**Kick-off: plant mister**

We need a refillable trigger spray bottle for people who keep houseplants and leave the mister standing among them. It has to look good enough to stay out on a sunny sill for years. It is a mid-priced product: cost matters, but looks and feel come first. We plan 100,000 a year.

**Size and weight**
- No more than 215 mm high, 105 mm wide and 135 mm from front to back, with everything fitted.
- Holds at least 400 ml. Weighs no more than 450 g empty.
- Stays standing when a leaf or curtain pushes its top sideways with 0.5 N, even when empty.

**Spraying**
- Used in one hand, also when full.
- At least 0.6 ml a squeeze. The user can change from mist to jet without tools.
- With the bottle upright, the spray leaves 10 to 20° above level.
- Expect 3 bar in the pump in normal use, and 4 bar in a hard squeeze, which it must survive.
- The fingers pull with no more than 30 N at 3 bar.
- Sprays on the first squeeze after standing overnight.
- Does not leak when it lies on its side.
- Lasts 10,000 squeezes with tap water.

**Interface**
- Sprayer and bottle join on the standard 28/410 neck finish, so that either can be replaced: 27.4 mm over the thread, 25 mm at its root, pitch 4.23 mm.

**Our shop**
- We are a plastics moulder. Our mould slides run only square to one another, and we have no unscrewing cores. Work from other trades can be bought in.

Please come back with a layout, the reasons for it, and an honest list of what still needs testing.

---

**What the squeeze has to do**

Dose and finger force size the pump. An 11 mm bore has an area of 95 mm², so an 8 mm stroke sweeps 0.76 ml. At 3 bar the water pushes back with 0.3 × 95 = 28.5 N, and at 4 bar with 38 N. A return spring adds to that. The trigger must bring the sum down to something two fingers can repeat.

The other loads are small. A full mister weighs about 0.85 kg, so 8.3 N hangs from the sprayer when it is held by the head.

**A bottle that stays standing**

The sideways push decides the bottle's material. At 194 mm height, 0.5 N tips with 97 N·mm. A plastic bottle and head of about 60 g, on a standing radius of 42 mm, resist with at most 0.6 × 42 = 25 N·mm. Glass does it: with 1 mm taken off for the head's forward weight, 3.8 N × 41 mm = 156 N·mm, or 0.8 N at the top. It also keeps its colour on a sill.

The drum is 93.6 mm across, or 95.2 mm over a shallow relief of chevrons and diamonds. A slimmer drum of 75 mm would need about 100 mm of straight inner height for 400 ml, where this one has 69 mm. With the same neck and head it would stand about 225 mm high, over the limit. The wall is 3.1 mm. At 5 mm the drum's side alone would gain 18,600 mm² × 1.9 mm × 2.5 g/cm³ = 88 g and break the mass limit.

The bottle is bought from a glassworks. The relief is 0.8 mm high with sloping flanks. Near the seams these still catch in a two-part mould. The need to ease them there is missed: how far round from each seam, and to what slope, has to be worked out with the glassworks, so that the pattern still reads. The model doesn't have this easing. The neck is 27 mm thick and gives the lower fingers a grip.

**Where the cylinder can go**

The trigger hangs from a pivot near the front, with the piston pushing back against it below. The simplest cylinder to mould would lie level. Kept low, where the trigger has a good lever, it runs into the inlet valve in the column. Raised above that valve, its axis lies only 8 mm below the pivot, and 8 mm of stroke takes over 50° of trigger swing.

So the cylinder slopes up to the rear at 24°. Its rear end stays above the valve, and its axis lies 19.7 mm from the pivot. The stroke then takes 23°. The piston's flat nose travels 4 mm to each side of the pivot, so the trigger's crowned rib mostly rolls on it.

**Two slanted tubes, and slides that run square**

The spray must rise, so the barrel slopes too, at 16°. Neither tube can be drawn by a slide that runs level or upright. I therefore mould the body, cylinder and barrel separately. The body's pocket and sockets open level to the front, and its column opens downward.

Each tube ends in a level spigot, 6.69 mm in a 6.6 mm socket. The press fit only locates it. An O-ring of 4 × 1.5 mm on the spigot's nose makes the seal, squeezed by about 20%. A slide forms each nose whole, so no parting line crosses the seal.

Pressure and spring push the cylinder into its socket. The barrel is pushed out, with 0.4 × 34 = 14 N, so the pivot pin passes through a lug under it. A keel on the barrel hooks over the cylinder's front edge.

**Piston, spring and trigger**

The return spring is 0.8 mm stainless wire, 5.6 mm outside, with 17 working coils: 1.9 N/mm. Fitted 4.8 mm short of its free length it gives 9 N, and 24 N at full stroke. It is then 18.2 mm long, against about 15.2 mm when solid.

The piston is HDPE, which slides well on the PP cylinder. It could carry lips of its own, but stiff HDPE lips would have to be very thin to follow the bore. A separate TPE ring with two 0.6 mm lips does this, while hard lands on both sides keep it centred.

The trigger reaches 63 mm from the pivot, and the piston's force acts 18.9 to 20.1 mm from it. The ratio at the tip runs from 3.3 to 3.1. The pin is acetal, 2.09 mm thick. At 4 bar it carries up to 60 N from trigger and barrel together, or 60 / (2 × 3.4 mm²) = 9 MPa in double shear. Bending governs, though: freely held by the cheeks, 11.5 mm apart, the pin sees about 75 N·mm / 0.9 mm³ = 83 MPa, over acetal's yield of some 65 MPa. It has to be thicker or of steel.

**Holding the prime and letting air in**

Two 4 mm stainless balls on 90° cones are the valves. The inlet ball lifts 1 mm, to a roof in the body. The riser leaves that roof off centre, so the ball can't shut it. A light spring holds the outlet ball with 0.2 N on a 2.8 mm seat circle, so it opens at about 0.3 bar. Water in a bottle on its side presses with about a thirtieth of that.

Air must replace the water. A port in the cylinder, uncovered by the piston, would have to lead through the joint between cylinder and body, and the lips would rub over its edge. A bought silicone duckbill in the valve case avoids both. It opens at 10 mbar, and water from inside presses it shut.

**Mist and jet**

The nozzle cap has a 0.6 mm orifice. Screwed home, it lies on a spinner whose two side channels make the water swirl. Backed off half a turn, or 1 mm, it lets water pass over the channels and leave as a jet. An O-ring seals ahead of the thread and keeps the setting by friction.

**Closing a standard neck**

The collar turns freely on the head, so the spray can be aimed before it is tight. Its shoulder presses the valve case's flange onto a foam gasket, 1.5 mm thick and squeezed to 1 mm. The skirt stops 1.1 mm above the glass flange, so only the gasket limits tightening.

A thread of this depth would have to stretch the collar 9% to jump off a plain core, and the cap's thread 16%. Both are moulded plain, and their threads are chased on a lathe into a relief groove.

**Making 100,000 a year**

The plastic pieces are injection moulded, mostly in PP. It resists water, but sunlight only with carbon black and a UV stabiliser, which aren't specified yet. The body's mould parts left and right. The springs are coiled, the gasket is die-cut, and the dip tube is cut from LDPE tube. Balls, O-rings and duckbill are standard bought sizes.

**Order of assembly**

1. Put the O-rings on the spigots. Press the cylinder into the body, then the barrel.
2. Load the outlet ball, its spring and the nozzle O-ring from the front, and press in the spinner.
3. Fit the return spring and the piston with its greased seal. Add the trigger, the pivot pin and the cap.
4. Put duckbill, inlet ball and collar on the valve case, and weld the case ultrasonically into the column. The collar is now captive.
5. Add the gasket and dip tube, and screw the head onto the bottle.

**Check against the brief**

- Size: met, at about 194 mm high, 95 mm wide and 119 mm from trigger to the bottle's back.
- Capacity: met, about 450 ml to the brim.
- Empty mass: met, about 390 g.
- Sideways push: met, 0.8 N.
- One-handed use when full: to be tested.
- Dose: not shown. 0.76 ml is swept, but what slips back past the balls has to be measured against the spare 0.16 ml.
- Mist and jet: the change is met, in half a turn by hand. Mist quality is to be tested.
- Spray angle: met, 16°.
- Finger force: to be tested. With the fingers 45 mm from the pivot it is (28.5 + 24.4) × 20.1 / 45 = 24 N before friction.
- 4 bar: missed by the pivot pin until it is changed; the rest is to be tested. The cylinder's hoop stress is only 0.4 × 5.5 / 0.9 = 2.4 MPa, but the joints need proof.
- First squeeze after a night, no leak on its side, 10,000 squeezes: to be tested.
- 28/410 neck: met in diameters, pitch and turns, with 0.9 mm of thread overlap a side. The glass thread has the standard's one and a half turns; two would be half a turn over it. The collar's hold on this short thread is to be tested.
- Years on a sunny sill: not shown. The black PP's grade has to be chosen and weathered.
- Cost: not costed. The bottle and the chasing of 200,000 threads a year have to be priced before release.

Some weak spots stay open. The pull starts light, at about 3 N at the trigger's tip before pressure builds. The body has two places about 6 mm thick that may show sink marks, and must be cored out. The cylinder's press fit may be loose at the limits of moulding; its shoulder and the keel then hold it, and the O-ring still seals. The piston's parting line crosses the groove under the seal's hub, so the mould must keep flash and mismatch out of there. The glass can break if dropped, and its shards cut. The buyer has to be asked whether to add a coating that holds them together.

design.py (build123d, millimetres) builds the pieces and their assembly, and ends with product, the parts list, where each made piece names the folder of its shop programs. Its other words: bodies: what moves as one, the first standing still; joins: how the copies of a body hold; joints: a tree, each at 0 in the pose drawn; holds_by: the pair that keeps a setting, or hand, or load; stops: copies that meet at the end of a range; followers: pushed along until they touch; springs: their two ends; order: each copy with the way it comes from, and how far; show: about six seconds of the product at work; comes_out: pulls right out; yearly: how many are made in a year; spec: the ratings, loads, sizes and flows of such a product; lead: screwed in along its way.

FILE: design.py
"""Plant mister: an embossed glass bottle with a trigger pump."""
from math import asin, cos, degrees, radians, sin, sqrt, tan

from build123d import *


DRAFT, CORE_DRAFT, WALL = 1, 0.6, 1.2
TIGHT, BITE, PLAY = 0.09, 0.25, 0.2  # on the diameter: pressed fits, the beads that seal them, running fits
FLANK = tan(radians(30))  # of both threads
RELIEF_OVER = 0.1  # the shop has no unscrewing cores, so inside threads are chased, and end in a relief this much wider
HEAD_Z = 135  # the body stands on the valve case at this height

# Bottle
BOTTLE_R, HEEL_R, SHOULDER_Z, SHOULDER_R = 46.8, 4.5, 79, 4
NECK_R, NECK_Z, NECK_BLEND, NECK_RING_R, NECK_RING_Z = 13.6, 89, 6, 13.9, 109
FLANGE_R, FLANGE_Z, FLANGE_T = 19.7, 111.8, 3.4
GLASS, PUSH_UP, FLOOR_Z = 3.1, 2, 6.5
REPEATS, ROWS, ROW_PITCH, FIRST_ROW, BAND = 12, 7, 13, -5, (4.5, 77)
CELL_SIDES, CHEVRON_W, RELIEF = (15.6, 11.9, 8.2), 2.6, 0.8
SEAM_ANGLE, SEAM_W, SEAM_H, BASE_SEAM_Z = 11, 0.5, 0.2, 1.2
FINISH_T, FINISH_E, FINISH_S, FINISH_BORE = 27.4, 25, 2.4, 18.5  # 28/410 neck finish, S to the thread's middle
NECK_PITCH, NECK_TURNS, NECK_CREST_W = 4.23, 1.5, 1  # its thread, 6 to the inch

# Collar: its skirt stays clear of the glass flange, so that it tightens on the gasket alone
COLLAR_Z, COLLAR_H, COLLAR_R, COLLAR_TOP_R = 116.3, 19.9, 15.1, 14.9
COLLAR_EYE = 22.8
BAND_R, BAND_H, RIB_PAIRS, RIB_D, RIB_HEIGHTS = 15.55, 1.6, 12, 1.3, (10.6, 12.8)
COLLAR_ROOT, COLLAR_CREST, COLLAR_GROOVE_W, COLLAR_THREAD_AT = 27.8, 25.6, 2.2, 3  # 28/410 closure
COLLAR_RELIEF = 13, 17

# Body: x and z from the middle of its bottom face
BODY_W = 15.5
TAIL_W, TAIL_FROM, WEB, EDGE_R = 11.5, 8, 1.6, 0.5
SPINE = (-37.1, 56.2), (-3.3, 46.2), (26.8, 26.5)
TAIL = (37.3, 26.8), (37.3, 24)
SADDLE = TAIL[1], (21, 21.7), (8.6, 14.3)
CHEEK = (-8, 17.6), (-14.4, 18), (-42.6, 37.2)
WINDOW = (10, 18.4), (17.5, 22.8), (24.8, 25.6), (10.7, 36.7), (5.4, 31)
RECESS = (-35.7, 54.1), (-38.4, 44.5), (-30.2, 49), (1.6, 40), (2, 41.4), (-16.9, 49.5)
SPIGOT_R, FOOT_R, FOOT_Z, FOOT_T = 11.2, 13.9, 1.9, 2.3
COLUMN_R, DOME_R, DOME_Z, DOME_H = 11.4, 11.1, 15, 21.5
PIVOT = (-37.3, 0, 40)
POCKET_W, POCKET_ROOF = 12.6, ((-15, 43.2), (2, 38.6), (7.3, 38))
FORK_W, FORK_Z = 10.6, 35.6  # the cheeks are thicker for two pin diameters round the pivot
CRADLE_TOP, POCKET_END = -4, (4.9, 30)  # the cradle's rim from the cylinder's axis
PLUG_D, PLUG_H, SEAT_L = 20, 5, 2.9
SHEAR, SHEAR_L = 0.25, 1.5  # a step on the valve case melts into the column all round (ultrasonic shear weld)
SOCKET_D, SOCKET_Z, SOCKET_ROOF = 7, 21, 24.5
RISER_D, RISER_X, GALLERY_Z = 2.2, 2, 40.8

# Cylinder and barrel: this shop's mould slides run square to each other, so these two slanted tubes
# are moulded apart from the body and plug into it on level spigots, each with an O-ring
CYLINDER_ANGLE, CYLINDER_Z, CYLINDER_D, MOUTH = 24, 35, 12.8, -24.3
MOUTH_RING_W, MOUTH_RING_H, MOUTH_RING_L = 13, 13.6, 1.6
BORE, BORE_END, CYLINDER_END, STROKE, LEAD_IN_D, LEAD_IN_L = 11, -7.8, -6.8, 8, 11.9, 1
SHELF_W, SHELF_Z, SHELF_END = 12, 32.3, -13  # a level shelf on its mouth, the trigger's forward stop
POST_D, POST_L, PORT_D = 3.8, 3, 1.6
BARREL_ANGLE, NOZZLE_FACE = 16, (-54.2, 0, 53)
BARREL_D, BARREL_END, OUTLET_D, OUTLET_END, LUG_W, KEEL_T = 7.2, 32.4, 5.2, 29.5, 4, 2
CYLINDER_X, BARREL_X, SPIGOT_D, SPIGOT_L, BOSS_D, BOSS_L = -4.5, -21.5, 6.6, 2.5, 8.8, 7.2  # the sockets' mouths
SPIGOT_RING_D, NOSE_D = 4, 4.2  # the O-ring lies on a seamless nose, between the spigot's shoulder and the socket's floor

# Nozzle cap and the barrel's stem: depths from the cap's face
CAP_L, CAP_FRONT_D, CAP_REAR_D = 14.5, 13.4, 14.8
FLUTES, FLUTE_ROWS = 12, ((2, 1.2, 6.7), (6, 2, 7.55), (CAP_L, 2.4, 8.1))  # depth, width, radius of the crest
ORIFICE, DIMPLE = 0.6, 0.25
CAP_ROOT, CAP_CREST, CAP_GROOVE_W = 11.8, 10.2, 0.6
CAP_RELIEF = 7.2, 8.8
SEAL_BORE, STOP_BEAD_D, STOP_BEAD_AT = 9.4, 9.1, 6.4  # the O-ring meets this bead before the cap can run off it
STEM_FACE, STEM_CORE, STEM_CREST, STEM_STEP, STEM_D, STEM_END = 2.5, 9.9, 11.5, 7.3, 8.9, 15.4
CAP_PITCH, CAP_TURNS, STEM_CREST_W, STEM_THREAD_AT = 2, 2.5, 0.4, 8.8
ORING_D, ORING_CORD, GLAND_W = 7, 1.5, 2  # on a seamless nose, between the stem's shoulder and the spinner's head

# Spinner and valve balls
SPINNER_HEAD, SPINNER_PLUG, SPINNER_ROD, SPINNER_L, SPINNER_TIP = STEM_D, 4, 4.2, 17.5, 2.4
GROOVE_W, GROOVE_R, SWIRL_D, SWIRL_W, SWIRL_DEPTH = 1.6, 1.4, 1.8, 0.6, 0.6
BALL_D, BALL_LIFT = 4, 1

# Trigger: x and z from the pivot
RIM_W, BLADE_W, PANEL_W, BEAD_W = 8.2, 8.6, 9, 9.6
KNUCKLE = (-5.8, 0.4), (-9, -4.5), (-7.4, -8.3)
FRONT = KNUCKLE[2], (-18.8, -31.5), (-34.1, -52.3)
BACK = (-32.8, -54.2), (-16.4, -42.4), (-2.3, -25.6)
HEEL = (1.1, -24.1), (3.1, -24.7), (2.4, -11.2)
CROWN = (1.5, 1.8), (-1, 2.4)  # between the cheeks
CREASE, RIM = ((-15, -24), (3, -20.6)), ((1.4, -26), (0.3, -4))
HUB_W, HUB_R, FRONT_WALL, CHANNEL_W = 11.1, 2.8, 1.6, 4
PUSH_R, PUSH_Z, RIB_T, RIB_Z, TIE_END = 3, -20.1, 2.4, -19.5, (7, -6.2)  # the crowned push rib and the tie above it
SPUR_L, SPUR_TIP = 14, 1.8

# Pivot pin: pressed through both cheeks, until the barb on its point comes out behind
PIN_HEAD_D, PIN_HEAD_H = 3.6, 0.9
PIN_HOLE, PIN_POINT = 2, 1.2

# Piston: lengths from its nose, which travels evenly to both sides of the pivot, so that the trigger rolls on it
PISTON_AT, PISTON_D, TONGUE_L = -36, 8.5, 3.5
TONGUE_W, TONGUE_TOP, SPRING_BORE, SPRING_SEAT = 4.3, -1.6, 6.2, 2
GUIDE_D, GUIDE_AT, SLEEVE_D, GROOVE_D = 10.85, 11.9, 9.2, 7.9  # a hard land on each side keeps the seal centred
SEAL_AT, SEAL_L, LIP_D, LIP_L, LIP_T, WAIST_D = 13.9, 5, 11.5, 1.8, 0.6, 10.7

# Springs: wire, outside diameter, working coils, free length
RETURN_SPRING = 0.8, 5.6, 17, 31
OUTLET_SPRING = 0.3, 3.8, 8, 11.5

# Valve case, gasket and dip tube
CASE_D, CASE_T, CASE_FLOOR, SKIRT_D, SKIRT_T, SKIRT_H, CUP_D, SEAT_D = 25.2, 1.2, 1.8, 18, 0.9, 3.5, 5, 2.4
VENT_X, VENT_D, VENT_L, VENT_FLANGE = -6.2, 3.2, 6, (4.6, 0.8)  # a duckbill lets air in and no water out
GASKET_BORE, GASKET_T, GASKET_SQUEEZED = 17.5, 1.5, 1
TUBE_D = 4
TUBE_BORE, TUBE_GRIP, TUBE_SEAT, TUBE_GAP = 2.4, 8, 6, 2.5

# Places that follow from the sizes
CYLINDER = Plane((0, 0, CYLINDER_Z), (0, 1, 0), (cos(radians(CYLINDER_ANGLE)), 0, sin(radians(CYLINDER_ANGLE))))
BARREL = Plane(NOZZLE_FACE, (0, 1, 0), (cos(radians(BARREL_ANGLE)), 0, -sin(radians(BARREL_ANGLE))))
RIM_Z = HEAD_Z - CASE_T - GASKET_SQUEEZED
ORING_AT, SPIGOT_RING_AT = STEM_FACE + GLAND_W / 2, SPIGOT_L + GLAND_W / 2
NECK_THREAD_Z = RIM_Z - FINISH_S - NECK_TURNS * NECK_PITCH
PISTON_L = BORE_END - STROKE - PISTON_AT
RETURN_L = BORE_END - PISTON_AT - SPRING_SEAT
OUTLET_SEAT = OUTLET_END + OUTLET_D / 2  # where its 90 degree cone would close
OUTLET_BALL_AT = OUTLET_SEAT - BALL_D / sqrt(2)
OUTLET_L = OUTLET_BALL_AT - sqrt((BALL_D / 2) ** 2 - (OUTLET_SPRING[1] / 2 - OUTLET_SPRING[0]) ** 2) - SPINNER_L
SPINNER_END = OUTLET_BALL_AT - BALL_D / 2 - BALL_LIFT
INLET_BALL_Z = SOCKET_ROOF - BALL_LIFT - BALL_D / 2
INLET_SEAT = INLET_BALL_Z - BALL_D / sqrt(2)  # where its 90 degree cone would close
TUBE_TOP = HEAD_Z - CASE_T - SKIRT_H + TUBE_GRIP
TUBE_L = TUBE_TOP - FLOOR_Z - TUBE_GAP - TUBE_D / 2
LUG = BARREL.to_local_coords(Vector(PIVOT))
SHELF_X = MOUTH / CYLINDER.z_dir.X - (SHELF_Z - CYLINDER_Z) * tan(radians(CYLINDER_ANGLE))  # its front edge
PUSH_X = (PISTON_AT - PUSH_R - CYLINDER.to_local_coords(Vector(PIVOT) + (0, 0, PUSH_Z)).Z) / CYLINDER.z_dir.X
PUSH = Vector(PUSH_X, 0, PUSH_Z)
SPUR_Z = SHELF_Z - PIVOT[2] - CHANNEL_W / 2 * tan(radians(DRAFT))  # its drafted prongs lie on the shelf
SPUR = (SPUR_L - 3, SPUR_Z), (SPUR_L, SPUR_Z), (SPUR_L, SPUR_Z + SPUR_TIP)
COLLAR_GROOVE_Z = NECK_THREAD_Z - COLLAR_Z + (COLLAR_GROOVE_W - NECK_CREST_W + (COLLAR_ROOT - FINISH_T) * FLANK) / 2 - 0.02  # flanks bear
CAP_GROOVE_Z = STEM_THREAD_AT - (CAP_GROOVE_W - STEM_CREST_W + (CAP_ROOT - STEM_CREST) * FLANK) / 2 + 0.02
SQUEEZE = degrees(asin((PUSH.dot(CYLINDER.z_dir) + STROKE) / PUSH.length) - asin(PUSH.dot(CYLINDER.z_dir) / PUSH.length))
UP = (Align.CENTER, Align.CENTER, Align.MIN)


def lean(length):
    """What a drafted core loses in radius over a length."""
    return length * tan(radians(CORE_DRAFT))


def on_cylinder(along, above):
    """x and z of a point given along and above the cylinder's axis."""
    point = CYLINDER.from_local_coords((0, above, along))
    return point.X, point.Z


def height(axis, x):
    """How high the cylinder's or the barrel's axis lies at x."""
    return axis.origin.Z + (x - axis.origin.X) * axis.z_dir.Z / axis.z_dir.X


def level(x, z):
    """A frame that looks rearward along x."""
    return Plane((x, 0, z), (0, 1, 0), (1, 0, 0))


def socket(axis, x):
    """The mouth of a level socket, which the slanted axis crosses at the spigot's shoulder."""
    return level(x, height(axis, x + SPIGOT_L))


def turned(*outline):
    """A solid of revolution from (radius, z) corners."""
    with BuildPart() as solid:
        with BuildSketch(Plane.XZ):
            Polygon(*outline, align=None)
        revolve(axis=Axis.Z)
    return solid.part


def rod(d, start, end):
    """A round bar along z."""
    return turned((0, start), (d / 2, start), (d / 2, end), (0, end))


def tapered(d, start, end):
    """A round bar along z that grows from d at its start by the draft of a core."""
    return turned((0, start), (d / 2, start), (d / 2 + lean(abs(end - start)), end), (0, end))


def bead(d, z, way=1):
    """The outline of a ring round a pressed fit of size d, on the shaft (way 1) or in the socket (way -1)."""
    foot, crest = (d + way * TIGHT) / 2, (d + way * BITE) / 2
    return (foot, z - 0.5), (crest, z), (foot, z + 0.5)


def drafted(outline, depth, angle=DRAFT):
    """An outline in x and z, drawn out toward -y with draft from the parting."""
    with BuildPart() as prism:
        extrude(outline, amount=depth, dir=(0, 0, 1))
        draft(prism.faces().sort_by(Axis.Z)[1:-1], Plane.XY, angle)
    return Plane.XZ * prism.part


def thread(root_d, crest_d, crest_w, pitch, turns, z):
    """A right-hand ridge with a crowned crest that rises from z, sunk a little into the wall that carries it."""
    crest, way = crest_d / 2, 1 if root_d > crest_d else -1
    flank = [(crest + way * depth, crest_w / 2 + depth * FLANK) for depth in (0.03, abs(root_d - crest_d) / 2 + 0.25)]
    with BuildPart() as ridge:
        with BuildSketch(Plane.XZ):
            Polygon(*[(r, z - half) for r, half in flank[::-1]], (crest, z), *[(r, z + half) for r, half in flank], align=None)
        sweep(path=Edge.make_helix(pitch, pitch * turns, crest, center=(0, 0, z)), is_frenet=True)
    return ridge.part


def relief_cell():
    """Two chevrons over a diamond, raised on the drum, with the diamond's lower corner at z = 0."""
    with BuildPart() as cell:
        with BuildSketch(Plane.XZ):
            for side in CELL_SIDES:
                with Locations(Rot(Z=45)):
                    Rectangle(side, side, align=Align.MIN)
                    if side != CELL_SIDES[-1]:
                        Rectangle(side - CHEVRON_W, side - CHEVRON_W, align=Align.MIN, mode=Mode.SUBTRACT)
        extrude(amount=2 * BOTTLE_R)
        Cylinder(BOTTLE_R + RELIEF, 4 * ROW_PITCH, align=UP, mode=Mode.INTERSECT)
        chamfer(cell.faces().filter_by(GeomType.CYLINDER).edges(), RELIEF - 0.1)
        Cylinder(BOTTLE_R - 1, 4 * ROW_PITCH, align=UP, mode=Mode.SUBTRACT)
    return cell.part


def bottle_outline(grow=0):
    """Half the section of heel, drum, shoulder and neck."""
    with BuildSketch() as outline:
        Polygon((0, 0), (BOTTLE_R + grow, 0), (BOTTLE_R + grow, SHOULDER_Z + grow), (NECK_R + grow, NECK_Z + grow),
                (NECK_R + grow, FLANGE_Z + 1), (0, FLANGE_Z + 1), align=None)
        for corner, radius in (((BOTTLE_R, 0), HEEL_R), ((BOTTLE_R, SHOULDER_Z), SHOULDER_R), ((NECK_R, NECK_Z), NECK_BLEND)):
            fillet(outline.vertices().sort_by_distance(corner)[0], radius)
    return outline.sketch


def make_bottle():
    inner = BOTTLE_R - GLASS
    with BuildPart() as bottle:
        with BuildSketch(Plane.XZ) as section:
            add(bottle_outline())
            with Locations((0, FLANGE_Z + FLANGE_T / 2)):
                SlotOverall(2 * FLANGE_R, FLANGE_T)
            with Locations((0, NECK_RING_Z)):
                Rectangle(2 * NECK_RING_R, FLANGE_T, align=UP[1:])
                Rectangle(FINISH_E, RIM_Z - NECK_RING_Z, align=UP[1:])
            # Seam of the mould's base plate, round the heel
            with Locations((BOTTLE_R - HEEL_R + sqrt(HEEL_R**2 - (HEEL_R - BASE_SEAM_Z) ** 2), BASE_SEAM_Z)):
                Rectangle(SEAM_W, SEAM_W)
            Ellipse(BOTTLE_R - 2 * HEEL_R, PUSH_UP, mode=Mode.SUBTRACT)
            Polygon((0, FLOOR_Z), (inner, FLOOR_Z), (inner, SHOULDER_Z - GLASS), (FINISH_BORE / 2, NECK_Z - GLASS),
                    (FINISH_BORE / 2, RIM_Z), (0, RIM_Z), align=None, mode=Mode.SUBTRACT)
            split(bisect_by=Plane.YZ)
            for corner in ((inner, FLOOR_Z), (inner, SHOULDER_Z - GLASS), (FINISH_BORE / 2, NECK_Z - GLASS)):
                fillet(section.vertices().sort_by_distance(corner)[0], SHOULDER_R)
        revolve(axis=Axis.Z)
        add(thread(FINISH_E, FINISH_T, NECK_CREST_W, NECK_PITCH, NECK_TURNS, NECK_THREAD_Z))
        # Seam of the split mould, down both sides
        with BuildSketch(Plane.YZ.rotated((0, 0, SEAM_ANGLE))):
            add(bottle_outline(SEAM_H))
            add(bottle_outline(-1), mode=Mode.SUBTRACT)
            with Locations((0, BASE_SEAM_Z)):
                Rectangle(2 * BOTTLE_R, NECK_RING_Z, align=Align.MIN, mode=Mode.INTERSECT)
            mirror(about=Plane.YZ)
        extrude(amount=SEAM_W / 2, both=True)
        # Staggered rows of relief, which run out at heel and shoulder
        cell = relief_cell()
        (low, high), sunk, proud = BAND, BOTTLE_R - 0.4, BOTTLE_R + 2
        band = turned((0, low), (sunk, low), (proud, low + proud - sunk), (proud, high - proud + sunk), (sunk, high), (0, high))
        rows = [cell.moved(Pos(Z=FIRST_ROW + row * ROW_PITCH)) & band for row in range(ROWS)]
        add([bar.rotate(Axis.Z, SEAM_ANGLE + (2 * k + row + 1) * 180 / REPEATS)
             for row, bars in enumerate(rows) for bar in bars.solids() for k in range(REPEATS)])
    return bottle.part


def collar_moulding():
    shoulder, skirt = HEAD_Z - COLLAR_Z, COLLAR_ROOT / 2 + 0.1
    with BuildPart() as collar:
        Cone(COLLAR_R, COLLAR_TOP_R, COLLAR_H, align=UP)
        fillet(collar.edges().sort_by(Axis.Z)[-1], 0.8)
        Cone(BAND_R, BAND_R - 0.05, BAND_H, align=UP)
        for k, top in enumerate(RIB_HEIGHTS):
            rib = turned((0, 1), (RIB_D / 2, 1), (RIB_D / 2 - lean(top), top - 0.4), (0.25, top), (0, top))
            with PolarLocations(BAND_R - RIB_D / 2 - 0.1, RIB_PAIRS, k * 180 / RIB_PAIRS):
                add(rib)
        add(turned((0, 0), (skirt + 0.05, 0), (skirt, COLLAR_THREAD_AT - 1), (COLLAR_CREST / 2 + lean(shoulder) / 3, COLLAR_THREAD_AT),
                   (COLLAR_CREST / 2 - lean(shoulder) / 2, shoulder), (COLLAR_EYE / 2 + 0.05, shoulder), (COLLAR_EYE / 2, COLLAR_H),
                   (0, COLLAR_H)), mode=Mode.SUBTRACT)
    return collar.part


def make_collar():
    with BuildPart() as collar:
        add(collar_moulding())
        add(rod(COLLAR_ROOT + RELIEF_OVER, *COLLAR_RELIEF), mode=Mode.SUBTRACT)
        start = COLLAR_GROOVE_Z - 2 * NECK_PITCH
        add(thread(COLLAR_CREST, COLLAR_ROOT, COLLAR_GROOVE_W, NECK_PITCH, (sum(COLLAR_RELIEF) / 2 - start) / NECK_PITCH, start), mode=Mode.SUBTRACT)
    return collar.part


def channel(width, x_floor, x_open):
    """A slab between two upright faces that spread from x_floor to x_open, for the draft of a slide."""
    flare = lean(abs(x_open - x_floor))
    with BuildPart() as slab:
        with BuildSketch():
            Polygon((x_floor, -width / 2), (x_open, -width / 2 - flare), (x_open, width / 2 + flare), (x_floor, width / 2), align=None)
        extrude(amount=100, both=True)
    return slab.part


def column_room():
    """The hollow of the column, open to the air through the pocket, with the valve socket and the riser above it."""
    with BuildPart() as room:
        with BuildSketch(Plane.XZ):
            with Locations((0, DOME_Z)):
                Ellipse(DOME_R - WALL - 0.1, DOME_H - WALL)
                Rectangle(DOME_R, CYLINDER_Z - DOME_Z - 5, align=Align.MIN, mode=Mode.INTERSECT)
            Polygon((0, 0), (PLUG_D / 2 + SHEAR, 0), (PLUG_D / 2, SHEAR), (PLUG_D / 2, SEAT_L), (DOME_R - WALL - 0.1, DOME_Z), (0, DOME_Z), align=None)
        revolve(axis=Axis.Z)
        split(bisect_by=Plane(CYLINDER.origin + CYLINDER.y_dir * (CRADLE_TOP + 0.3), z_dir=-CYLINDER.y_dir))
        add(tapered(SOCKET_D + 2 * WALL, SOCKET_Z, CYLINDER_Z), mode=Mode.SUBTRACT)
        add(rod(SOCKET_D, DOME_Z, SOCKET_ROOF))
        add(Pos(X=RISER_X) * tapered(RISER_D, GALLERY_Z + RISER_D / 2 + 0.1, SOCKET_Z))
    return room.part


def tunnel(wall=0, front=-50):
    """The arch over the barrel, open below."""
    with BuildPart() as arch:
        for x in (front, BARREL_X + wall):
            width = BARREL_D + 2 * (PLAY + wall + lean(BARREL_X - x))
            with BuildSketch(level(x, height(BARREL, x))):
                SlotCenterToCenter(2 * (height(BARREL, x) - PIVOT[2]), width, rotation=90)
                Rectangle(2 * width, 4 * width, align=(Align.CENTER, Align.MIN), mode=Mode.SUBTRACT)
                Circle(width / 2)
        loft()
    return arch.part

def water_ways(barrel_boss_l):
    """The walls round both sockets, the riser and the gallery."""
    x, rear = CYLINDER_X, 10
    front, middle = RISER_X - RISER_D / 2 - WALL - 0.2, height(CYLINDER, x)
    with BuildPart() as walls:
        with BuildSketch(Plane.XZ):
            Polygon((front, SOCKET_Z), (rear, SOCKET_Z), (rear, GALLERY_Z), (x, GALLERY_Z), (x, middle), (front, middle), align=None)
        extrude(amount=BODY_W, both=True)
        add(channel(RISER_D + 2 * WALL, x, rear), mode=Mode.INTERSECT)
        add(socket(CYLINDER, x) * tapered(BOSS_D, 0, rear - x))
        add(socket(BARREL, BARREL_X) * tapered(BOSS_D, 0, barrel_boss_l))
        add(level(0, GALLERY_Z) * rod(RISER_D + 2, BARREL_X + BOSS_L - WALL, rear))
    return walls.part

def socket_bore(depth):
    """With a lead-in for the O-ring, a floor that keeps it on its nose, and a throat for the water."""
    r, floor = SPIGOT_D / 2, SPIGOT_L + GLAND_W + PLAY / 2
    return turned((0, 0), (r + 0.35, 0), (r, 0.7), (r, floor), (NOSE_D / 2, floor), (NOSE_D / 2, depth), (0, depth))


def front_room(front=-50):
    """All that opens to the front: trigger pocket, cylinder cradle, barrel tunnel, sockets and gallery."""
    roof, rear = POCKET_ROOF[0], POCKET_ROOF[2][0]
    low = on_cylinder(MOUTH, -CYLINDER_D)
    wide = channel(POCKET_W, rear, front).split(Plane((PIVOT[0], 0, FORK_Z), z_dir=(-lean(1), 0, -1)))
    with BuildPart() as cradle:
        with BuildSketch(CYLINDER.offset(MOUTH + MOUTH_RING_L + PLAY)):
            with Locations((0, CRADLE_TOP)):
                Rectangle(BODY_W, CYLINDER_D, align=(Align.CENTER, Align.MAX))
            Circle((CYLINDER_D + PLAY / 2) / 2, mode=Mode.SUBTRACT)
        extrude(amount=rear - MOUTH)
    with BuildPart() as room:
        with BuildSketch(Plane.XZ):
            Polygon((front, roof[1] + lean(roof[0] - front)), *POCKET_ROOF, POCKET_END, low, (front, low[1]), align=None)
        extrude(amount=BODY_W, both=True)
        add(channel(FORK_W, rear, front) + wide, mode=Mode.INTERSECT)
        add([cradle.part, water_ways(rear - BARREL_X)], mode=Mode.SUBTRACT)
        add(tunnel())
        add(socket(CYLINDER, CYLINDER_X) * socket_bore(RISER_X - CYLINDER_X))
        add(socket(BARREL, BARREL_X) * socket_bore(BOSS_L - WALL))
        add(level(0, GALLERY_Z) * tapered(PORT_D, RISER_X, BARREL_X))
    return room.part


def body_half():
    """Cheek, spine and tail on one side of the parting."""
    with BuildSketch() as side:
        with BuildLine():
            ThreePointArc(*SPINE)
            Polyline(SPINE[2], *TAIL)
            ThreePointArc(*SADDLE)
            Polyline(SADDLE[2], *CHEEK, SPINE[0])
        make_face()
        for corner, radius in ((SPINE[0], 0.8), (SPINE[2], 4), (TAIL[0], 1.1), (TAIL[1], 1.1), (SADDLE[2], 0.8),
                               (CHEEK[1], 5), (CHEEK[2], 3.5)):
            fillet(side.vertices().sort_by_distance(corner)[0], radius)
    with BuildSketch() as window:
        with BuildLine():
            ThreePointArc(*WINDOW[:3])
            Polyline(*WINDOW[2:], WINDOW[0])
        make_face()
        for corner, radius in ((WINDOW[3], 2.2), (WINDOW[4], 6), (WINDOW[0], 0.5), (WINDOW[2], 0.3)):
            fillet(window.vertices().sort_by_distance(corner)[0], radius)
    with BuildSketch() as recess:
        with BuildLine():
            Polyline(*RECESS[:5])
            ThreePointArc(RECESS[4], RECESS[5], RECESS[0])
        make_face()
        fillet(recess.vertices(), 0.6)
    with BuildPart() as half:
        add(drafted(side.sketch, BODY_W))
        with BuildSketch():
            with BuildLine():
                TangentArc((TAIL_FROM, -BODY_W / 2), (40, -TAIL_W / 2), tangent=(1, 0))
                Polyline((40, -TAIL_W / 2), (40, 1), (-50, 1), (-50, -BODY_W / 2), (TAIL_FROM, -BODY_W / 2))
            make_face()
        extrude(amount=60, both=True, mode=Mode.INTERSECT)
        fillet(half.edges().filter_by(lambda edge: max(v.Y for v in edge.vertices()) < -1 and abs(edge.center().X - TAIL_FROM) > 1e-6), EDGE_R)
        add(drafted(window.sketch, BODY_W, -DRAFT), mode=Mode.SUBTRACT)
        add(Pos(Y=-WEB / 2) * drafted(recess.sketch, BODY_W, -DRAFT) - tunnel(1) - water_ways(BOSS_L), mode=Mode.SUBTRACT)
    return half.part


def make_body():
    top = FOOT_Z + FOOT_T
    with BuildPart() as body:
        add(body_half())
        mirror(about=Plane.XZ)
        # Domed column on its foot
        with BuildSketch(Plane.XZ) as column:
            with Locations((0, DOME_Z)):
                Ellipse(DOME_R, DOME_H)
                Rectangle(DOME_R, DOME_H - 2, align=Align.MIN, mode=Mode.INTERSECT)
            Polygon((0, 0), (SPIGOT_R, 0), (SPIGOT_R, FOOT_Z - 0.1), (FOOT_R, FOOT_Z), (FOOT_R, top), (COLUMN_R, top + 0.2),
                    (DOME_R, DOME_Z), (0, DOME_Z), align=None)
            fillet(column.vertices().group_by(Axis.X)[-1], 0.7)
        revolve(axis=Axis.Z)
        add(front_room(), mode=Mode.SUBTRACT)
        add(column_room(), mode=Mode.SUBTRACT)
        with Locations(Location(PIVOT, (90, 0, 0))):
            Cylinder(PIN_HOLE / 2, BODY_W, mode=Mode.SUBTRACT)
    return body.part


def shoulder(axis, x):
    """The end face of a level spigot, seen from the slanted tube that carries it."""
    return Plane(axis.location.inverse() * socket(axis, x).offset(SPIGOT_L).location)


def spigot(axis, x, root_d, root_l):
    """A level spigot on its root. The O-ring's nose runs on along the tube, so that one slide forms it all round."""
    r, end = (SPIGOT_D + TIGHT) / 2, shoulder(axis, x)
    with BuildPart() as plug:
        with Locations(end.offset(-SPIGOT_L)):
            add(turned((0, -root_l), (root_d / 2, -root_l), (root_d / 2, -0.02), (r, 0), (r, SPIGOT_L), (0, SPIGOT_L)))
        with BuildSketch(end.offset(GLAND_W / 2)):
            Circle(NOSE_D / 2)
        extrude(amount=GLAND_W / 2 / end.z_dir.Z, dir=(0, 0, 1), both=True)
    return plug.part


def cylinder_core():
    """The bore with its lead-in, round the spring's post, and the port through that post."""
    post = BORE_END - POST_L
    return turned((0, MOUTH), (LEAD_IN_D / 2, MOUTH), (BORE / 2, MOUTH + LEAD_IN_L), (BORE / 2, BORE_END), (POST_D / 2, BORE_END),
                  (POST_D / 2 - 0.1, post), (PORT_D / 2 + lean(-post), post), (PORT_D / 2, 3), (0, 3))


def make_cylinder():
    r = CYLINDER_D / 2
    with BuildSketch() as shelf:
        rear = on_cylinder(SHELF_END, 0)
        Polygon(on_cylinder(MOUTH, 0), rear, (rear[0], SHELF_Z), (SHELF_X, SHELF_Z), align=None)
    with BuildPart() as cylinder:
        add(CYLINDER.location.inverse() * drafted(shelf.sketch, SHELF_W / 2))
        mirror(about=Plane.YZ)
        add(turned((0, MOUTH), (r, MOUTH), (r, CYLINDER_END - 0.6), (r - 0.5, CYLINDER_END - 0.1), (0, CYLINDER_END + 0.1)))
        with BuildSketch(Plane.XY.offset(MOUTH)):
            Ellipse(MOUTH_RING_W / 2, MOUTH_RING_H / 2)
        extrude(amount=MOUTH_RING_L)
        add(spigot(CYLINDER, CYLINDER_X, BOSS_D - 0.5, 4))
        add(cylinder_core(), mode=Mode.SUBTRACT)
    return cylinder.part


def barrel_core():
    """The spinner's seat, the bore, the outlet ball's cone and the port."""
    r, seat = OUTLET_D / 2, STEM_FACE + SPINNER_PLUG
    end = r - lean(OUTLET_END - seat)
    return turned((0, STEM_FACE), (r, STEM_FACE), (r, seat), (end, OUTLET_SEAT - end), (PORT_D / 2, OUTLET_SEAT - PORT_D / 2),
                  (PORT_D / 2 - lean(9), OUTLET_SEAT + 10), (0, OUTLET_SEAT + 10))


def make_barrel():
    nose, land, core, seat = ORING_D / 2, STEM_D / 2, STEM_CORE / 2, STEM_FACE + GLAND_W
    # The keel hooks over the cylinder's shelf, and keeps it in its socket and down in its cradle
    with BuildPart() as keel:
        with BuildSketch(Plane.XZ):
            x, z, top = SHELF_X - PLAY / 2, SHELF_Z + PLAY / 2, height(BARREL, SHELF_X)
            Polygon((x - 1.8, top), (x - 1.8, z - 1.2), (x, z - 1.2), (x, z), (x + 2.5, z), (x + 2.5, top), align=None)
        extrude(amount=KEEL_T / 2, both=True)
    with BuildPart() as barrel:
        add(turned((0, STEM_FACE), (nose, STEM_FACE), (nose + lean(GLAND_W), seat), (land, seat), (land, STEM_STEP - 0.3),
                   (core, STEM_STEP + 0.3), (core, STEM_END), (BARREL_D / 2, STEM_END + 0.1), (BARREL_D / 2, BARREL_END),
                   (2, BARREL_END + 1.2), (0, BARREL_END + 1.2)))
        add(thread(STEM_CORE, STEM_CREST, STEM_CREST_W, CAP_PITCH, CAP_TURNS, STEM_THREAD_AT))
        add([spigot(BARREL, BARREL_X, SPIGOT_D + 0.2, 2), BARREL.location.inverse() * keel.part])
        # The pivot pin passes through this lug and locks the barrel in the body
        with BuildSketch(Plane.YZ):
            SlotArc(Edge.make_line((0, LUG.Z), (LUG.Y, LUG.Z)), 2 * HUB_R)
            with Locations((LUG.Y, LUG.Z)):
                Circle((PIN_HOLE + PLAY) / 2, mode=Mode.SUBTRACT)
        extrude(amount=LUG_W / 2, both=True)
        add(barrel_core(), mode=Mode.SUBTRACT)
    return barrel.part


def trigger_side():
    """The trigger from the side."""
    with BuildSketch() as side:
        with BuildLine():
            ThreePointArc(*KNUCKLE)
            ThreePointArc(*FRONT)
            Line(FRONT[2], BACK[0])
            ThreePointArc(*BACK)
            Polyline(BACK[2], *HEEL, *SPUR, *CROWN, KNUCKLE[0])
        make_face()
        for corner, radius in ((KNUCKLE[0], 3), (KNUCKLE[2], 0.8), (FRONT[2], 0.9), (BACK[0], 1), (HEEL[1], 0.7), (HEEL[2], 2)):
            fillet(side.vertices().sort_by_distance(corner)[0], radius)
        with Locations((PUSH_X, PUSH_Z)):
            Circle(PUSH_R)
    return side.sketch


def behind_face(depth, rear=35):
    """All that lies deeper than this behind the trigger's front."""
    knuckle, front = ([(x + depth, z - depth / 3) for x, z in arc] for arc in (KNUCKLE, FRONT))
    with BuildSketch() as region:
        with BuildLine():
            ThreePointArc(*knuckle)
            ThreePointArc(*front)
            Polyline(front[2], (rear, front[2][1] - 1), (rear, 5), (knuckle[0][0] + 2, 5), knuckle[0])
        make_face()
    return region.sketch


def trigger_channel(rear=35):
    """The trigger's hollow, open to the rear, round the push rib and the tie between the spur's prongs."""
    with BuildPart() as hollow:
        with BuildSketch(Plane.XZ):
            add(behind_face(FRONT_WALL, rear))
            for x, z in ((TIE_END[0], RIB_Z), TIE_END):
                root = RIB_T / 2 + lean(x + rear)
                Polygon((-rear, z - root), (x, z - RIB_T / 2), (x, z + RIB_T / 2), (-rear, z + root), align=None, mode=Mode.SUBTRACT)
        extrude(amount=BEAD_W, both=True)
        add(channel(CHANNEL_W, FRONT[2][0], rear), mode=Mode.INTERSECT)
    return hollow.part


def make_trigger():
    with BuildPart() as trigger:
        add(drafted(trigger_side(), BEAD_W / 2))
        fillet(trigger.faces().sort_by(Axis.Y)[0].edges().sort_by(SortBy.LENGTH)[-1], 0.6)
        # The sides step down from the bead to the panel, the blade and the rear rim
        with BuildSketch(Plane.XZ.offset(PANEL_W / 2)):
            add(behind_face(WALL))
        with BuildSketch(Plane.XZ.offset(BLADE_W / 2)):
            add(behind_face(WALL))
            Polygon((-40, -60), (CREASE[1][0], -60), CREASE[1], CREASE[0], (-40, CREASE[0][1]), align=None, mode=Mode.INTERSECT)
        with BuildSketch(Plane.XZ.offset(RIM_W / 2)):
            Polygon(RIM[0], (20, RIM[0][1]), (20, RIM[1][1] + 8), RIM[1], align=None)
        extrude(amount=WALL, mode=Mode.SUBTRACT)
        Cone(HUB_R, HUB_R - 0.1, HUB_W / 2, rotation=(90, 0, 0), align=UP)
        mirror(about=Plane.XZ)
        add(trigger_channel(), mode=Mode.SUBTRACT)
        Cylinder((PIN_HOLE + TIGHT + PLAY) / 2, BODY_W, rotation=(90, 0, 0), mode=Mode.SUBTRACT)
    return trigger.part


def make_pivot_pin():
    r, tip = (PIN_HOLE + TIGHT) / 2, BODY_W + PIN_POINT
    with BuildPart() as pin:
        with BuildSketch(Plane.XZ):
            Ellipse(PIN_HEAD_D / 2, PIN_HEAD_H)
            Rectangle(PIN_HEAD_D, PIN_HEAD_D, align=(Align.MIN, Align.MAX), mode=Mode.INTERSECT)
            Polygon((0, 0), (r, 0), (r, BODY_W + 0.1), ((PIN_HOLE + BITE) / 2, BODY_W + 0.15), (r - 0.5, tip), (0, tip), align=None)
        revolve(axis=Axis.Z)
    return pin.part


def make_piston():
    r, guide, sleeve, groove, bore = (d / 2 for d in (PISTON_D, GUIDE_D, SLEEVE_D, GROOVE_D, SPRING_BORE))
    front, rear, gap = SEAL_AT + LIP_L, SEAL_AT + SEAL_L - LIP_L, LIP_L + PLAY / 2
    with BuildPart() as piston:
        add(turned((0, -TONGUE_L), (r, -TONGUE_L), (r, GUIDE_AT), (guide - 0.2, GUIDE_AT), (guide, GUIDE_AT + 0.2), (guide, front - gap - 0.03),
                   (sleeve, front - gap), (sleeve, front), (groove, front), (groove, rear), (sleeve, rear), (sleeve, rear + gap),
                   (guide, rear + gap + 0.03), (guide, PISTON_L - 0.2), (guide - 0.3, PISTON_L - 0.04), (bore, PISTON_L),
                   (bore - lean(PISTON_L - SPRING_SEAT), SPRING_SEAT), (0, SPRING_SEAT)))
        # A tongue under the push rib runs in the trigger's channel
        with BuildSketch():
            Circle(PISTON_D)
            with Locations((0, TONGUE_TOP)):
                Rectangle(TONGUE_W, PISTON_D / 2, align=(Align.CENTER, Align.MAX), mode=Mode.SUBTRACT)
        extrude(amount=-TONGUE_L, mode=Mode.SUBTRACT)
    return piston.part


def make_piston_seal():
    """A ring with two long flared lips, one against the pressure and one against the suction."""
    hub, lip, waist = (GROOVE_D - PLAY) / 2, LIP_D / 2, WAIST_D / 2
    half = [(hub, LIP_L), (waist - LIP_T, LIP_L), (lip - LIP_T, 0), (lip - 0.15, 0), (lip, 0.3), (waist, LIP_L)]
    with BuildPart() as seal:
        add(turned(*half, *[(r, SEAL_L - z) for r, z in half[::-1]]))
    return seal.part


def cap_moulding():
    seal, crest = SEAL_BORE / 2, CAP_CREST / 2
    with BuildPart() as flute:
        for depth, d, top in FLUTE_ROWS:
            with BuildSketch(Plane.XY.offset(depth)):
                with Locations((top - d / 2, 0)):
                    Circle(d / 2)
        loft()
    with BuildPart() as cap:
        Cone(CAP_FRONT_D / 2, CAP_REAR_D / 2, CAP_L, align=UP)
        fillet(cap.edges().sort_by(Axis.Z)[0], 0.6)
        with PolarLocations(0, FLUTES):
            add(flute.part)
        add(turned((0, 0), (SWIRL_D / 2, 0), (ORIFICE / 2, DIMPLE), (ORIFICE / 2, 0.7), (SWIRL_D / 2, WALL), (seal - 0.02, WALL),
                   (seal + 0.03, STOP_BEAD_AT - 0.3), (STOP_BEAD_D / 2, STOP_BEAD_AT), (crest - 0.04, CAP_RELIEF[0]),
                   (crest + 0.04, CAP_L), (0, CAP_L)), mode=Mode.SUBTRACT)
    return cap.part


def make_nozzle_cap():
    with BuildPart() as cap:
        add(cap_moulding())
        add(rod(CAP_ROOT + RELIEF_OVER, *CAP_RELIEF), mode=Mode.SUBTRACT)
        groove = thread(CAP_CREST, CAP_ROOT, CAP_GROOVE_W, CAP_PITCH, 4, CAP_GROOVE_Z - CAP_PITCH / 4)
        add(groove.rotate(Axis.Z, -90), mode=Mode.SUBTRACT)
    return cap.part


def make_spinner():
    plug = (OUTLET_D + TIGHT) / 2
    with BuildPart() as spinner:
        add(turned((0, WALL), (SPINNER_HEAD / 2, WALL), (SPINNER_HEAD / 2, STEM_FACE), (plug, STEM_FACE),
                   *bead(OUTLET_D, STEM_FACE + SPINNER_PLUG / 2), (plug, STEM_FACE + SPINNER_PLUG),
                   (SPINNER_ROD / 2, STEM_FACE + SPINNER_PLUG + 1), (SPINNER_ROD / 2, SPINNER_L), (SPINNER_TIP / 2, SPINNER_L),
                   (SPINNER_TIP / 2, SPINNER_END), (0, SPINNER_END)))
        # Two grooves feed two channels that enter the swirl chamber at a tangent
        with BuildSketch():
            with PolarLocations(GROOVE_R, 2):
                Rectangle(SPINNER_HEAD, GROOVE_W, align=(Align.MIN, Align.CENTER))
        extrude(amount=SPINNER_L, mode=Mode.SUBTRACT)
        with BuildSketch(Plane.XY.offset(WALL)):
            Circle(SWIRL_D / 2)
            with PolarLocations(0, 2):
                with Locations((0, GROOVE_W / 2)):
                    Rectangle(GROOVE_R, SWIRL_W, align=(Align.MIN, Align.MAX))
        extrude(amount=SWIRL_DEPTH, mode=Mode.SUBTRACT)
    return spinner.part


def make_valve_case():
    plug, stem, grip, skirt = PLUG_D / 2, (SOCKET_D + TIGHT) / 2, (TUBE_D - TIGHT) / 2, SKIRT_D / 2
    top, bottom = SOCKET_ROOF - PLAY, -CASE_T - SKIRT_H
    floor, tube_end = CASE_FLOOR - CASE_T, bottom + TUBE_GRIP
    with BuildPart() as case:
        add(turned((CASE_D / 2, -CASE_T), (CASE_D / 2, 0), (plug + SHEAR, 0), (plug + SHEAR, SHEAR_L), (plug - 0.03, SHEAR_L), (plug - 0.15, PLUG_H),
                   (plug - 1.2, PLUG_H), (plug - 1.2 - lean(PLUG_H), floor), (stem + lean(SOCKET_Z), floor),
                   (stem, SOCKET_Z), *bead(SOCKET_D, SOCKET_Z + SEAT_L / 2), (stem, SOCKET_Z + SEAT_L), (stem - 0.2, top),
                   (CUP_D / 2 + 0.05, top), (CUP_D / 2, INLET_SEAT + CUP_D / 2), (SEAT_D / 2, INLET_SEAT + SEAT_D / 2),
                   (SEAT_D / 2 + lean(INLET_SEAT), tube_end), (grip, tube_end), *bead(TUBE_D, tube_end - TUBE_SEAT / 2, -1)[::-1],
                   (grip, tube_end - TUBE_SEAT), (grip + 0.15, bottom),
                   (grip + WALL, bottom), (grip + WALL + 0.1, -CASE_T),
                   (skirt - SKIRT_T, -CASE_T), (skirt - SKIRT_T + 0.05, bottom), (skirt - 0.05, bottom), (skirt, -CASE_T)))
        with Locations((VENT_X, 0, -CASE_T)):
            Cone((VENT_D - PLAY) / 2 + lean(CASE_FLOOR), (VENT_D - PLAY) / 2, CASE_FLOOR, align=UP, mode=Mode.SUBTRACT)
    return case.part

def make_vent_valve():
    """A duckbill, shut, hanging from its flange."""
    with BuildPart() as valve:
        Cylinder(VENT_FLANGE[0] / 2, VENT_FLANGE[1], align=UP)
        with BuildSketch(Plane.XZ):
            Polygon((0, 0), (0, -VENT_L), (0.3, -VENT_L), (VENT_D, 0), align=None)
            mirror(about=Plane.YZ)
        add(extrude(amount=VENT_D, both=True, mode=Mode.PRIVATE) & rod(VENT_D, -VENT_L, 0))
        add(rod(VENT_D - 1.2, -CASE_FLOOR, VENT_FLANGE[1]), mode=Mode.SUBTRACT)
    return valve.part


def make_gasket():
    with BuildPart() as gasket:
        with BuildSketch():
            Circle(CASE_D / 2)
            Circle(GASKET_BORE / 2, mode=Mode.SUBTRACT)
        extrude(amount=GASKET_T)
    return gasket.part

def make_dip_tube():
    with BuildPart() as tube:
        with BuildSketch(Plane.XY.offset(TUBE_L)):
            Circle(TUBE_D / 2)
            Circle(TUBE_BORE / 2, mode=Mode.SUBTRACT)
        extrude(amount=-TUBE_L - TUBE_D)
        split(bisect_by=Plane((0, 0, 0), z_dir=(-1, 0, 1)))
    return tube.part


def coil(wire, outside, length):
    with BuildPart() as spring:
        Cylinder(outside / 2, length, align=UP)
        Hole(outside / 2 - wire)
    return spring.part


def make_return_spring():
    return coil(*RETURN_SPRING[:2], RETURN_L)


def make_outlet_spring():
    return coil(*OUTLET_SPRING[:2], OUTLET_L)


def make_ball():
    with BuildPart() as ball:
        Sphere(BALL_D / 2)
    return ball.part


def make_o_ring(d):
    with BuildPart() as ring:
        Torus((d + ORING_CORD) / 2, ORING_CORD / 2)
    return ring.part


HEAD = Location((0, 0, HEAD_Z))
IN_CYLINDER, IN_BARREL = HEAD * CYLINDER.location, HEAD * BARREL.location

if __name__ == "__main__":
    ball, ring = make_ball(), make_o_ring(SPIGOT_RING_D)
    assembly = Compound(children=[
        Location() * make_bottle(),  # Bottle-1
        Location((0, 0, COLLAR_Z)) * make_collar(),  # Collar-1
        HEAD * make_body(),  # Body-1
        HEAD * Location(PIVOT) * make_trigger(),  # Trigger-1
        HEAD * Location(PIVOT) * Location((0, -BODY_W / 2, 0), (-90, 0, 0)) * make_pivot_pin(),  # Pivot pin-1
        IN_CYLINDER * make_cylinder(),  # Cylinder-1
        IN_BARREL * make_barrel(),  # Barrel-1
        IN_CYLINDER * Location((0, 0, PISTON_AT)) * make_piston(),  # Piston-1
        IN_CYLINDER * Location((0, 0, PISTON_AT + SEAL_AT)) * make_piston_seal(),  # Piston seal-1
        IN_CYLINDER * Location((0, 0, PISTON_AT + SPRING_SEAT)) * make_return_spring(),  # Return spring-1
        IN_BARREL * make_nozzle_cap(),  # Nozzle cap-1
        IN_BARREL * Location((0, 0, ORING_AT)) * make_o_ring(ORING_D),  # O-ring-1
        HEAD * socket(CYLINDER, CYLINDER_X).location * Location((0, 0, SPIGOT_RING_AT)) * ring,  # Spigot ring-1
        HEAD * socket(BARREL, BARREL_X).location * Location((0, 0, SPIGOT_RING_AT)) * ring,  # Spigot ring-2
        IN_BARREL * make_spinner(),  # Spinner-1
        IN_BARREL * Location((0, 0, SPINNER_L)) * make_outlet_spring(),  # Outlet spring-1
        IN_BARREL * Location((0, 0, OUTLET_BALL_AT)) * ball,  # Valve ball-1
        HEAD * Location((0, 0, INLET_BALL_Z)) * ball,  # Valve ball-2
        HEAD * make_valve_case(),  # Valve case-1
        HEAD * Location((VENT_X, 0, CASE_FLOOR - CASE_T)) * make_vent_valve(),  # Vent valve-1
        HEAD * Location((0, 0, -CASE_T - GASKET_T)) * make_gasket(),  # Gasket-1
        Location((0, 0, TUBE_TOP - TUBE_L)) * make_dip_tube(),  # Dip tube-1
    ])


def at(frame, along):
    """A point on the cylinder's or the barrel's axis."""
    return list((frame * Pos(Z=along)).position)


FORWARD, OUTWARD, DOWN = list(-BARREL.z_dir), list(-CYLINDER.z_dir), [0, 0, -1]
BLACK = "#161616 plastic"
product = {
    "name": "Plant mister",
    "yearly": 100000,
    "pieces": {
        "Bottle": {"bought": "embossed glass bottle 430 ml, 28/410 neck", "material": "glass", "finish": "#7c7f22 glass", "grams": 370},
        "Body": {"folder": "body", "material": "PP", "finish": BLACK},
        "Cylinder": {"folder": "cylinder", "material": "PP", "finish": BLACK},
        "Barrel": {"folder": "barrel", "material": "PP", "finish": BLACK},
        "Collar": {"folder": "collar", "material": "PP", "finish": BLACK},
        "Trigger": {"folder": "trigger", "material": "PP", "finish": BLACK},
        "Pivot pin": {"folder": "pivot_pin", "material": "acetal (POM)", "finish": BLACK},
        "Piston": {"folder": "piston", "material": "HDPE", "finish": BLACK},
        "Piston seal": {"folder": "piston_seal", "material": "TPE", "finish": "black rubber"},  # fitted with silicone grease
        "Nozzle cap": {"folder": "nozzle_cap", "material": "PP", "finish": BLACK},
        "Spinner": {"folder": "spinner", "material": "PP", "finish": "white plastic"},
        "Valve case": {"folder": "valve_case", "material": "PP", "finish": "white plastic"},
        "Return spring": {"folder": "return_spring", "material": "stainless steel 304", "finish": "stainless steel"},
        "Outlet spring": {"folder": "outlet_spring", "material": "stainless steel 304", "finish": "stainless steel"},
        "Gasket": {"folder": "gasket", "material": "foam", "finish": "white foam"},  # closed-cell PE foam
        "Dip tube": {"folder": "dip_tube", "material": "LDPE", "finish": "#e4e4d8 plastic"},
        "Valve ball": {"bought": f"BALL {BALL_D}", "material": "stainless steel 304"},
        "O-ring": {"bought": f"ORING {ORING_D}x{ORING_CORD}", "material": "rubber EPDM"},
        "Spigot ring": {"bought": f"ORING {SPIGOT_RING_D}x{ORING_CORD}", "material": "rubber EPDM"},
        "Vent valve": {"bought": f"duckbill valve {VENT_D} mm, opens at 10 mbar", "material": "silicone", "finish": "white rubber"},
    },
    "bodies": {
        "bottle": ["Bottle-1"],
        "collar": ["Collar-1"],
        "head": ["Body-1", "Cylinder-1", "Barrel-1", "Valve case-1", "Gasket-1", "Dip tube-1", "Pivot pin-1", "Spinner-1", "O-ring-1",
                 "Spigot ring-1", "Spigot ring-2", "Vent valve-1", "Outlet spring-1"],
        "trigger": ["Trigger-1"], "piston": ["Piston-1", "Piston seal-1", "Return spring-1"], "nozzle": ["Nozzle cap-1"],
        "outlet ball": ["Valve ball-1"], "inlet ball": ["Valve ball-2"],
    },
    "joins": [["Valve case-1", "Body-1", "weld"], ["Cylinder-1", "Body-1", "press"], ["Barrel-1", "Body-1", "press"],
              ["Pivot pin-1", "Body-1", "press"], ["Spinner-1", "Barrel-1", "press"], ["Dip tube-1", "Valve case-1", "press"],
              ["Vent valve-1", "Valve case-1", "press"]],
    "joints": [
        {"name": "unscrew", "type": "screw", "on": "bottle", "moves": "collar", "at": [0, 0, RIM_Z], "axis": [0, 0, 1], "pitch": NECK_PITCH,
         "range": [0, 900], "comes_out": True, "holds_by": ["Gasket-1", "Bottle-1"]},
        {"name": "aim", "type": "hinge", "on": "collar", "moves": "head", "at": [0, 0, HEAD_Z], "axis": [0, 0, 1],
         "holds_by": ["Gasket-1", "Bottle-1"]},
        {"name": "squeeze", "type": "hinge", "on": "head", "moves": "trigger", "at": list((HEAD * Pos(PIVOT)).position), "axis": [0, -1, 0],
         "range": [0, SQUEEZE], "holds_by": "hand"},  # the spring returns it through the piston
        {"name": "stroke", "type": "slide", "on": "head", "moves": "piston", "at": at(IN_CYLINDER, MOUTH), "axis": list(CYLINDER.z_dir),
         "range": [0, STROKE]},
        {"name": "jet", "type": "screw", "on": "head", "moves": "nozzle", "at": at(IN_BARREL, 0), "axis": FORWARD, "pitch": CAP_PITCH,
         "range": [0, 1260], "comes_out": True, "holds_by": ["O-ring-1", "Nozzle cap-1"]},  # mist to jet in half a turn; it comes off for cleaning
        {"name": "outlet", "type": "slide", "on": "head", "moves": "outlet ball", "at": at(IN_BARREL, OUTLET_BALL_AT), "axis": FORWARD,
         "range": [0, BALL_LIFT], "holds_by": "load"},
        {"name": "inlet", "type": "slide", "on": "head", "moves": "inlet ball", "at": [0, 0, HEAD_Z + INLET_BALL_Z], "axis": [0, 0, 1],
         "range": [0, BALL_LIFT], "holds_by": "load"},
    ],
    "followers": [{"joint": "stroke", "between": ["Piston-1", "Trigger-1"], "toward": -1}],
    "stops": [{"joint": "squeeze", "at": 0, "between": ["Trigger-1", "Cylinder-1"]},
              {"joint": "squeeze", "at": SQUEEZE, "between": ["Trigger-1", "Piston-1"]},  # the piston bottoms in the cylinder
              {"joint": "stroke", "at": STROKE, "between": ["Piston-1", "Cylinder-1"]},
              {"joint": "jet", "at": 0, "between": ["Nozzle cap-1", "Spinner-1"]},
              {"joint": "outlet", "at": 0, "between": ["Valve ball-1", "Barrel-1"]},
              {"joint": "outlet", "at": BALL_LIFT, "between": ["Valve ball-1", "Spinner-1"]},
              {"joint": "inlet", "at": 0, "between": ["Valve ball-2", "Valve case-1"]},
              {"joint": "inlet", "at": BALL_LIFT, "between": ["Valve ball-2", "Body-1"]}],
    "springs": [{"copy": "Return spring-1", "from": ["piston", at(IN_CYLINDER, PISTON_AT + SPRING_SEAT)],
                 "to": ["head", at(IN_CYLINDER, PISTON_AT + SPRING_SEAT + RETURN_L)]},
                {"copy": "Outlet spring-1", "from": ["head", at(IN_BARREL, SPINNER_L)], "to": ["outlet ball", at(IN_BARREL, SPINNER_L + OUTLET_L)]}],
    "order": [
        {"put": ["Bottle-1"]},
        {"group": "sprayer", "steps": [
            {"put": ["Body-1"]},
            {"group": "cylinder", "steps": [{"put": ["Cylinder-1"]}, {"put": ["Spigot ring-1"], "from": list(CYLINDER.z_dir), "travel": 6}]},
            {"put": ["@cylinder"], "from": [-1, 0, 0], "travel": 45},
            {"group": "barrel", "steps": [{"put": ["Barrel-1"]}, {"put": ["Spigot ring-2"], "from": list(BARREL.z_dir), "travel": 6}]},
            {"put": ["@barrel"], "from": [-1, 0, 0], "travel": 35},
            {"put": ["Valve ball-1"], "from": FORWARD, "travel": 50},
            {"put": ["Outlet spring-1"], "from": FORWARD, "travel": 50},
            {"put": ["O-ring-1"], "from": FORWARD, "travel": 15},
            {"put": ["Spinner-1"], "from": FORWARD, "travel": 45},
            {"put": ["Return spring-1"], "from": OUTWARD, "travel": 45},
            {"group": "plunger", "steps": [
                {"put": ["Piston-1"]},
                {"put": ["Piston seal-1"], "from": list(CYLINDER.z_dir), "travel": 10}]},
            {"put": ["@plunger"], "from": OUTWARD, "travel": 40},
            {"put": ["Trigger-1"], "from": [-1, 0, 0], "travel": 35},
            {"put": ["Pivot pin-1"], "from": [0, -1, 0], "travel": 18},
            {"put": ["Nozzle cap-1"], "from": FORWARD, "travel": 14, "lead": CAP_PITCH, "at": at(IN_BARREL, 0)},
            {"group": "valve", "steps": [
                {"put": ["Valve case-1"]},
                {"put": ["Vent valve-1"], "from": [0, 0, 1], "travel": 32},
                {"put": ["Valve ball-2"], "from": [0, 0, 1], "travel": 8},
                {"put": ["Collar-1"], "from": [0, 0, 1], "travel": 48}]},
            {"put": ["@valve"], "from": DOWN, "travel": 30},
            {"put": ["Gasket-1"], "from": DOWN, "travel": 22},
            {"put": ["Dip tube-1"], "from": DOWN, "travel": 25}]},
        {"put": ["@sprayer"], "path": [[0, 0, 3 * NECK_PITCH], [0, 0, 115]], "lead": NECK_PITCH, "at": [0, 0, 0]},
    ],
    "show": [{"move": {"squeeze": SQUEEZE, "outlet": BALL_LIFT}, "seconds": 0.8},
             {"move": {"squeeze": 0, "outlet": 0, "inlet": BALL_LIFT}, "seconds": 0.7},
             {"move": {"squeeze": SQUEEZE, "outlet": BALL_LIFT, "inlet": 0}, "seconds": 0.8},
             {"move": {"squeeze": 0, "outlet": 0, "inlet": BALL_LIFT}, "seconds": 0.7},
             {"move": {"jet": 180, "inlet": 0}, "seconds": 1.5},
             {"move": {"squeeze": SQUEEZE, "outlet": BALL_LIFT}, "seconds": 0.8},
             {"move": {"squeeze": 0, "outlet": 0}, "seconds": 0.7}],
    "spec": {
        "size": [None, 2 * (BOTTLE_R + RELIEF), 195], "grams": 390,
        "loads": [{"in": "Cylinder-1", "bar": 4}],
        "work": [{"drive": "squeeze", "by": "hand", "out": "stroke", "travel": STROKE, "newtons": 29}],
        "flows": [{"of": "water", "bar": 3, "in": [0, 0, TUBE_TOP - TUBE_L + TUBE_D], "out": at(IN_BARREL, 0.5),
                   "open": {"inlet": BALL_LIFT, "outlet": BALL_LIFT}, "shut": {"inlet": 0, "outlet": 0}, "bore": ORIFICE},
                  {"of": "air", "bar": 0.02, "in": [PIVOT[0] + 8, FORK_W / 2, HEAD_Z + SHELF_Z - 2], "out": [VENT_X, 0, HEAD_Z]}],
    },
}
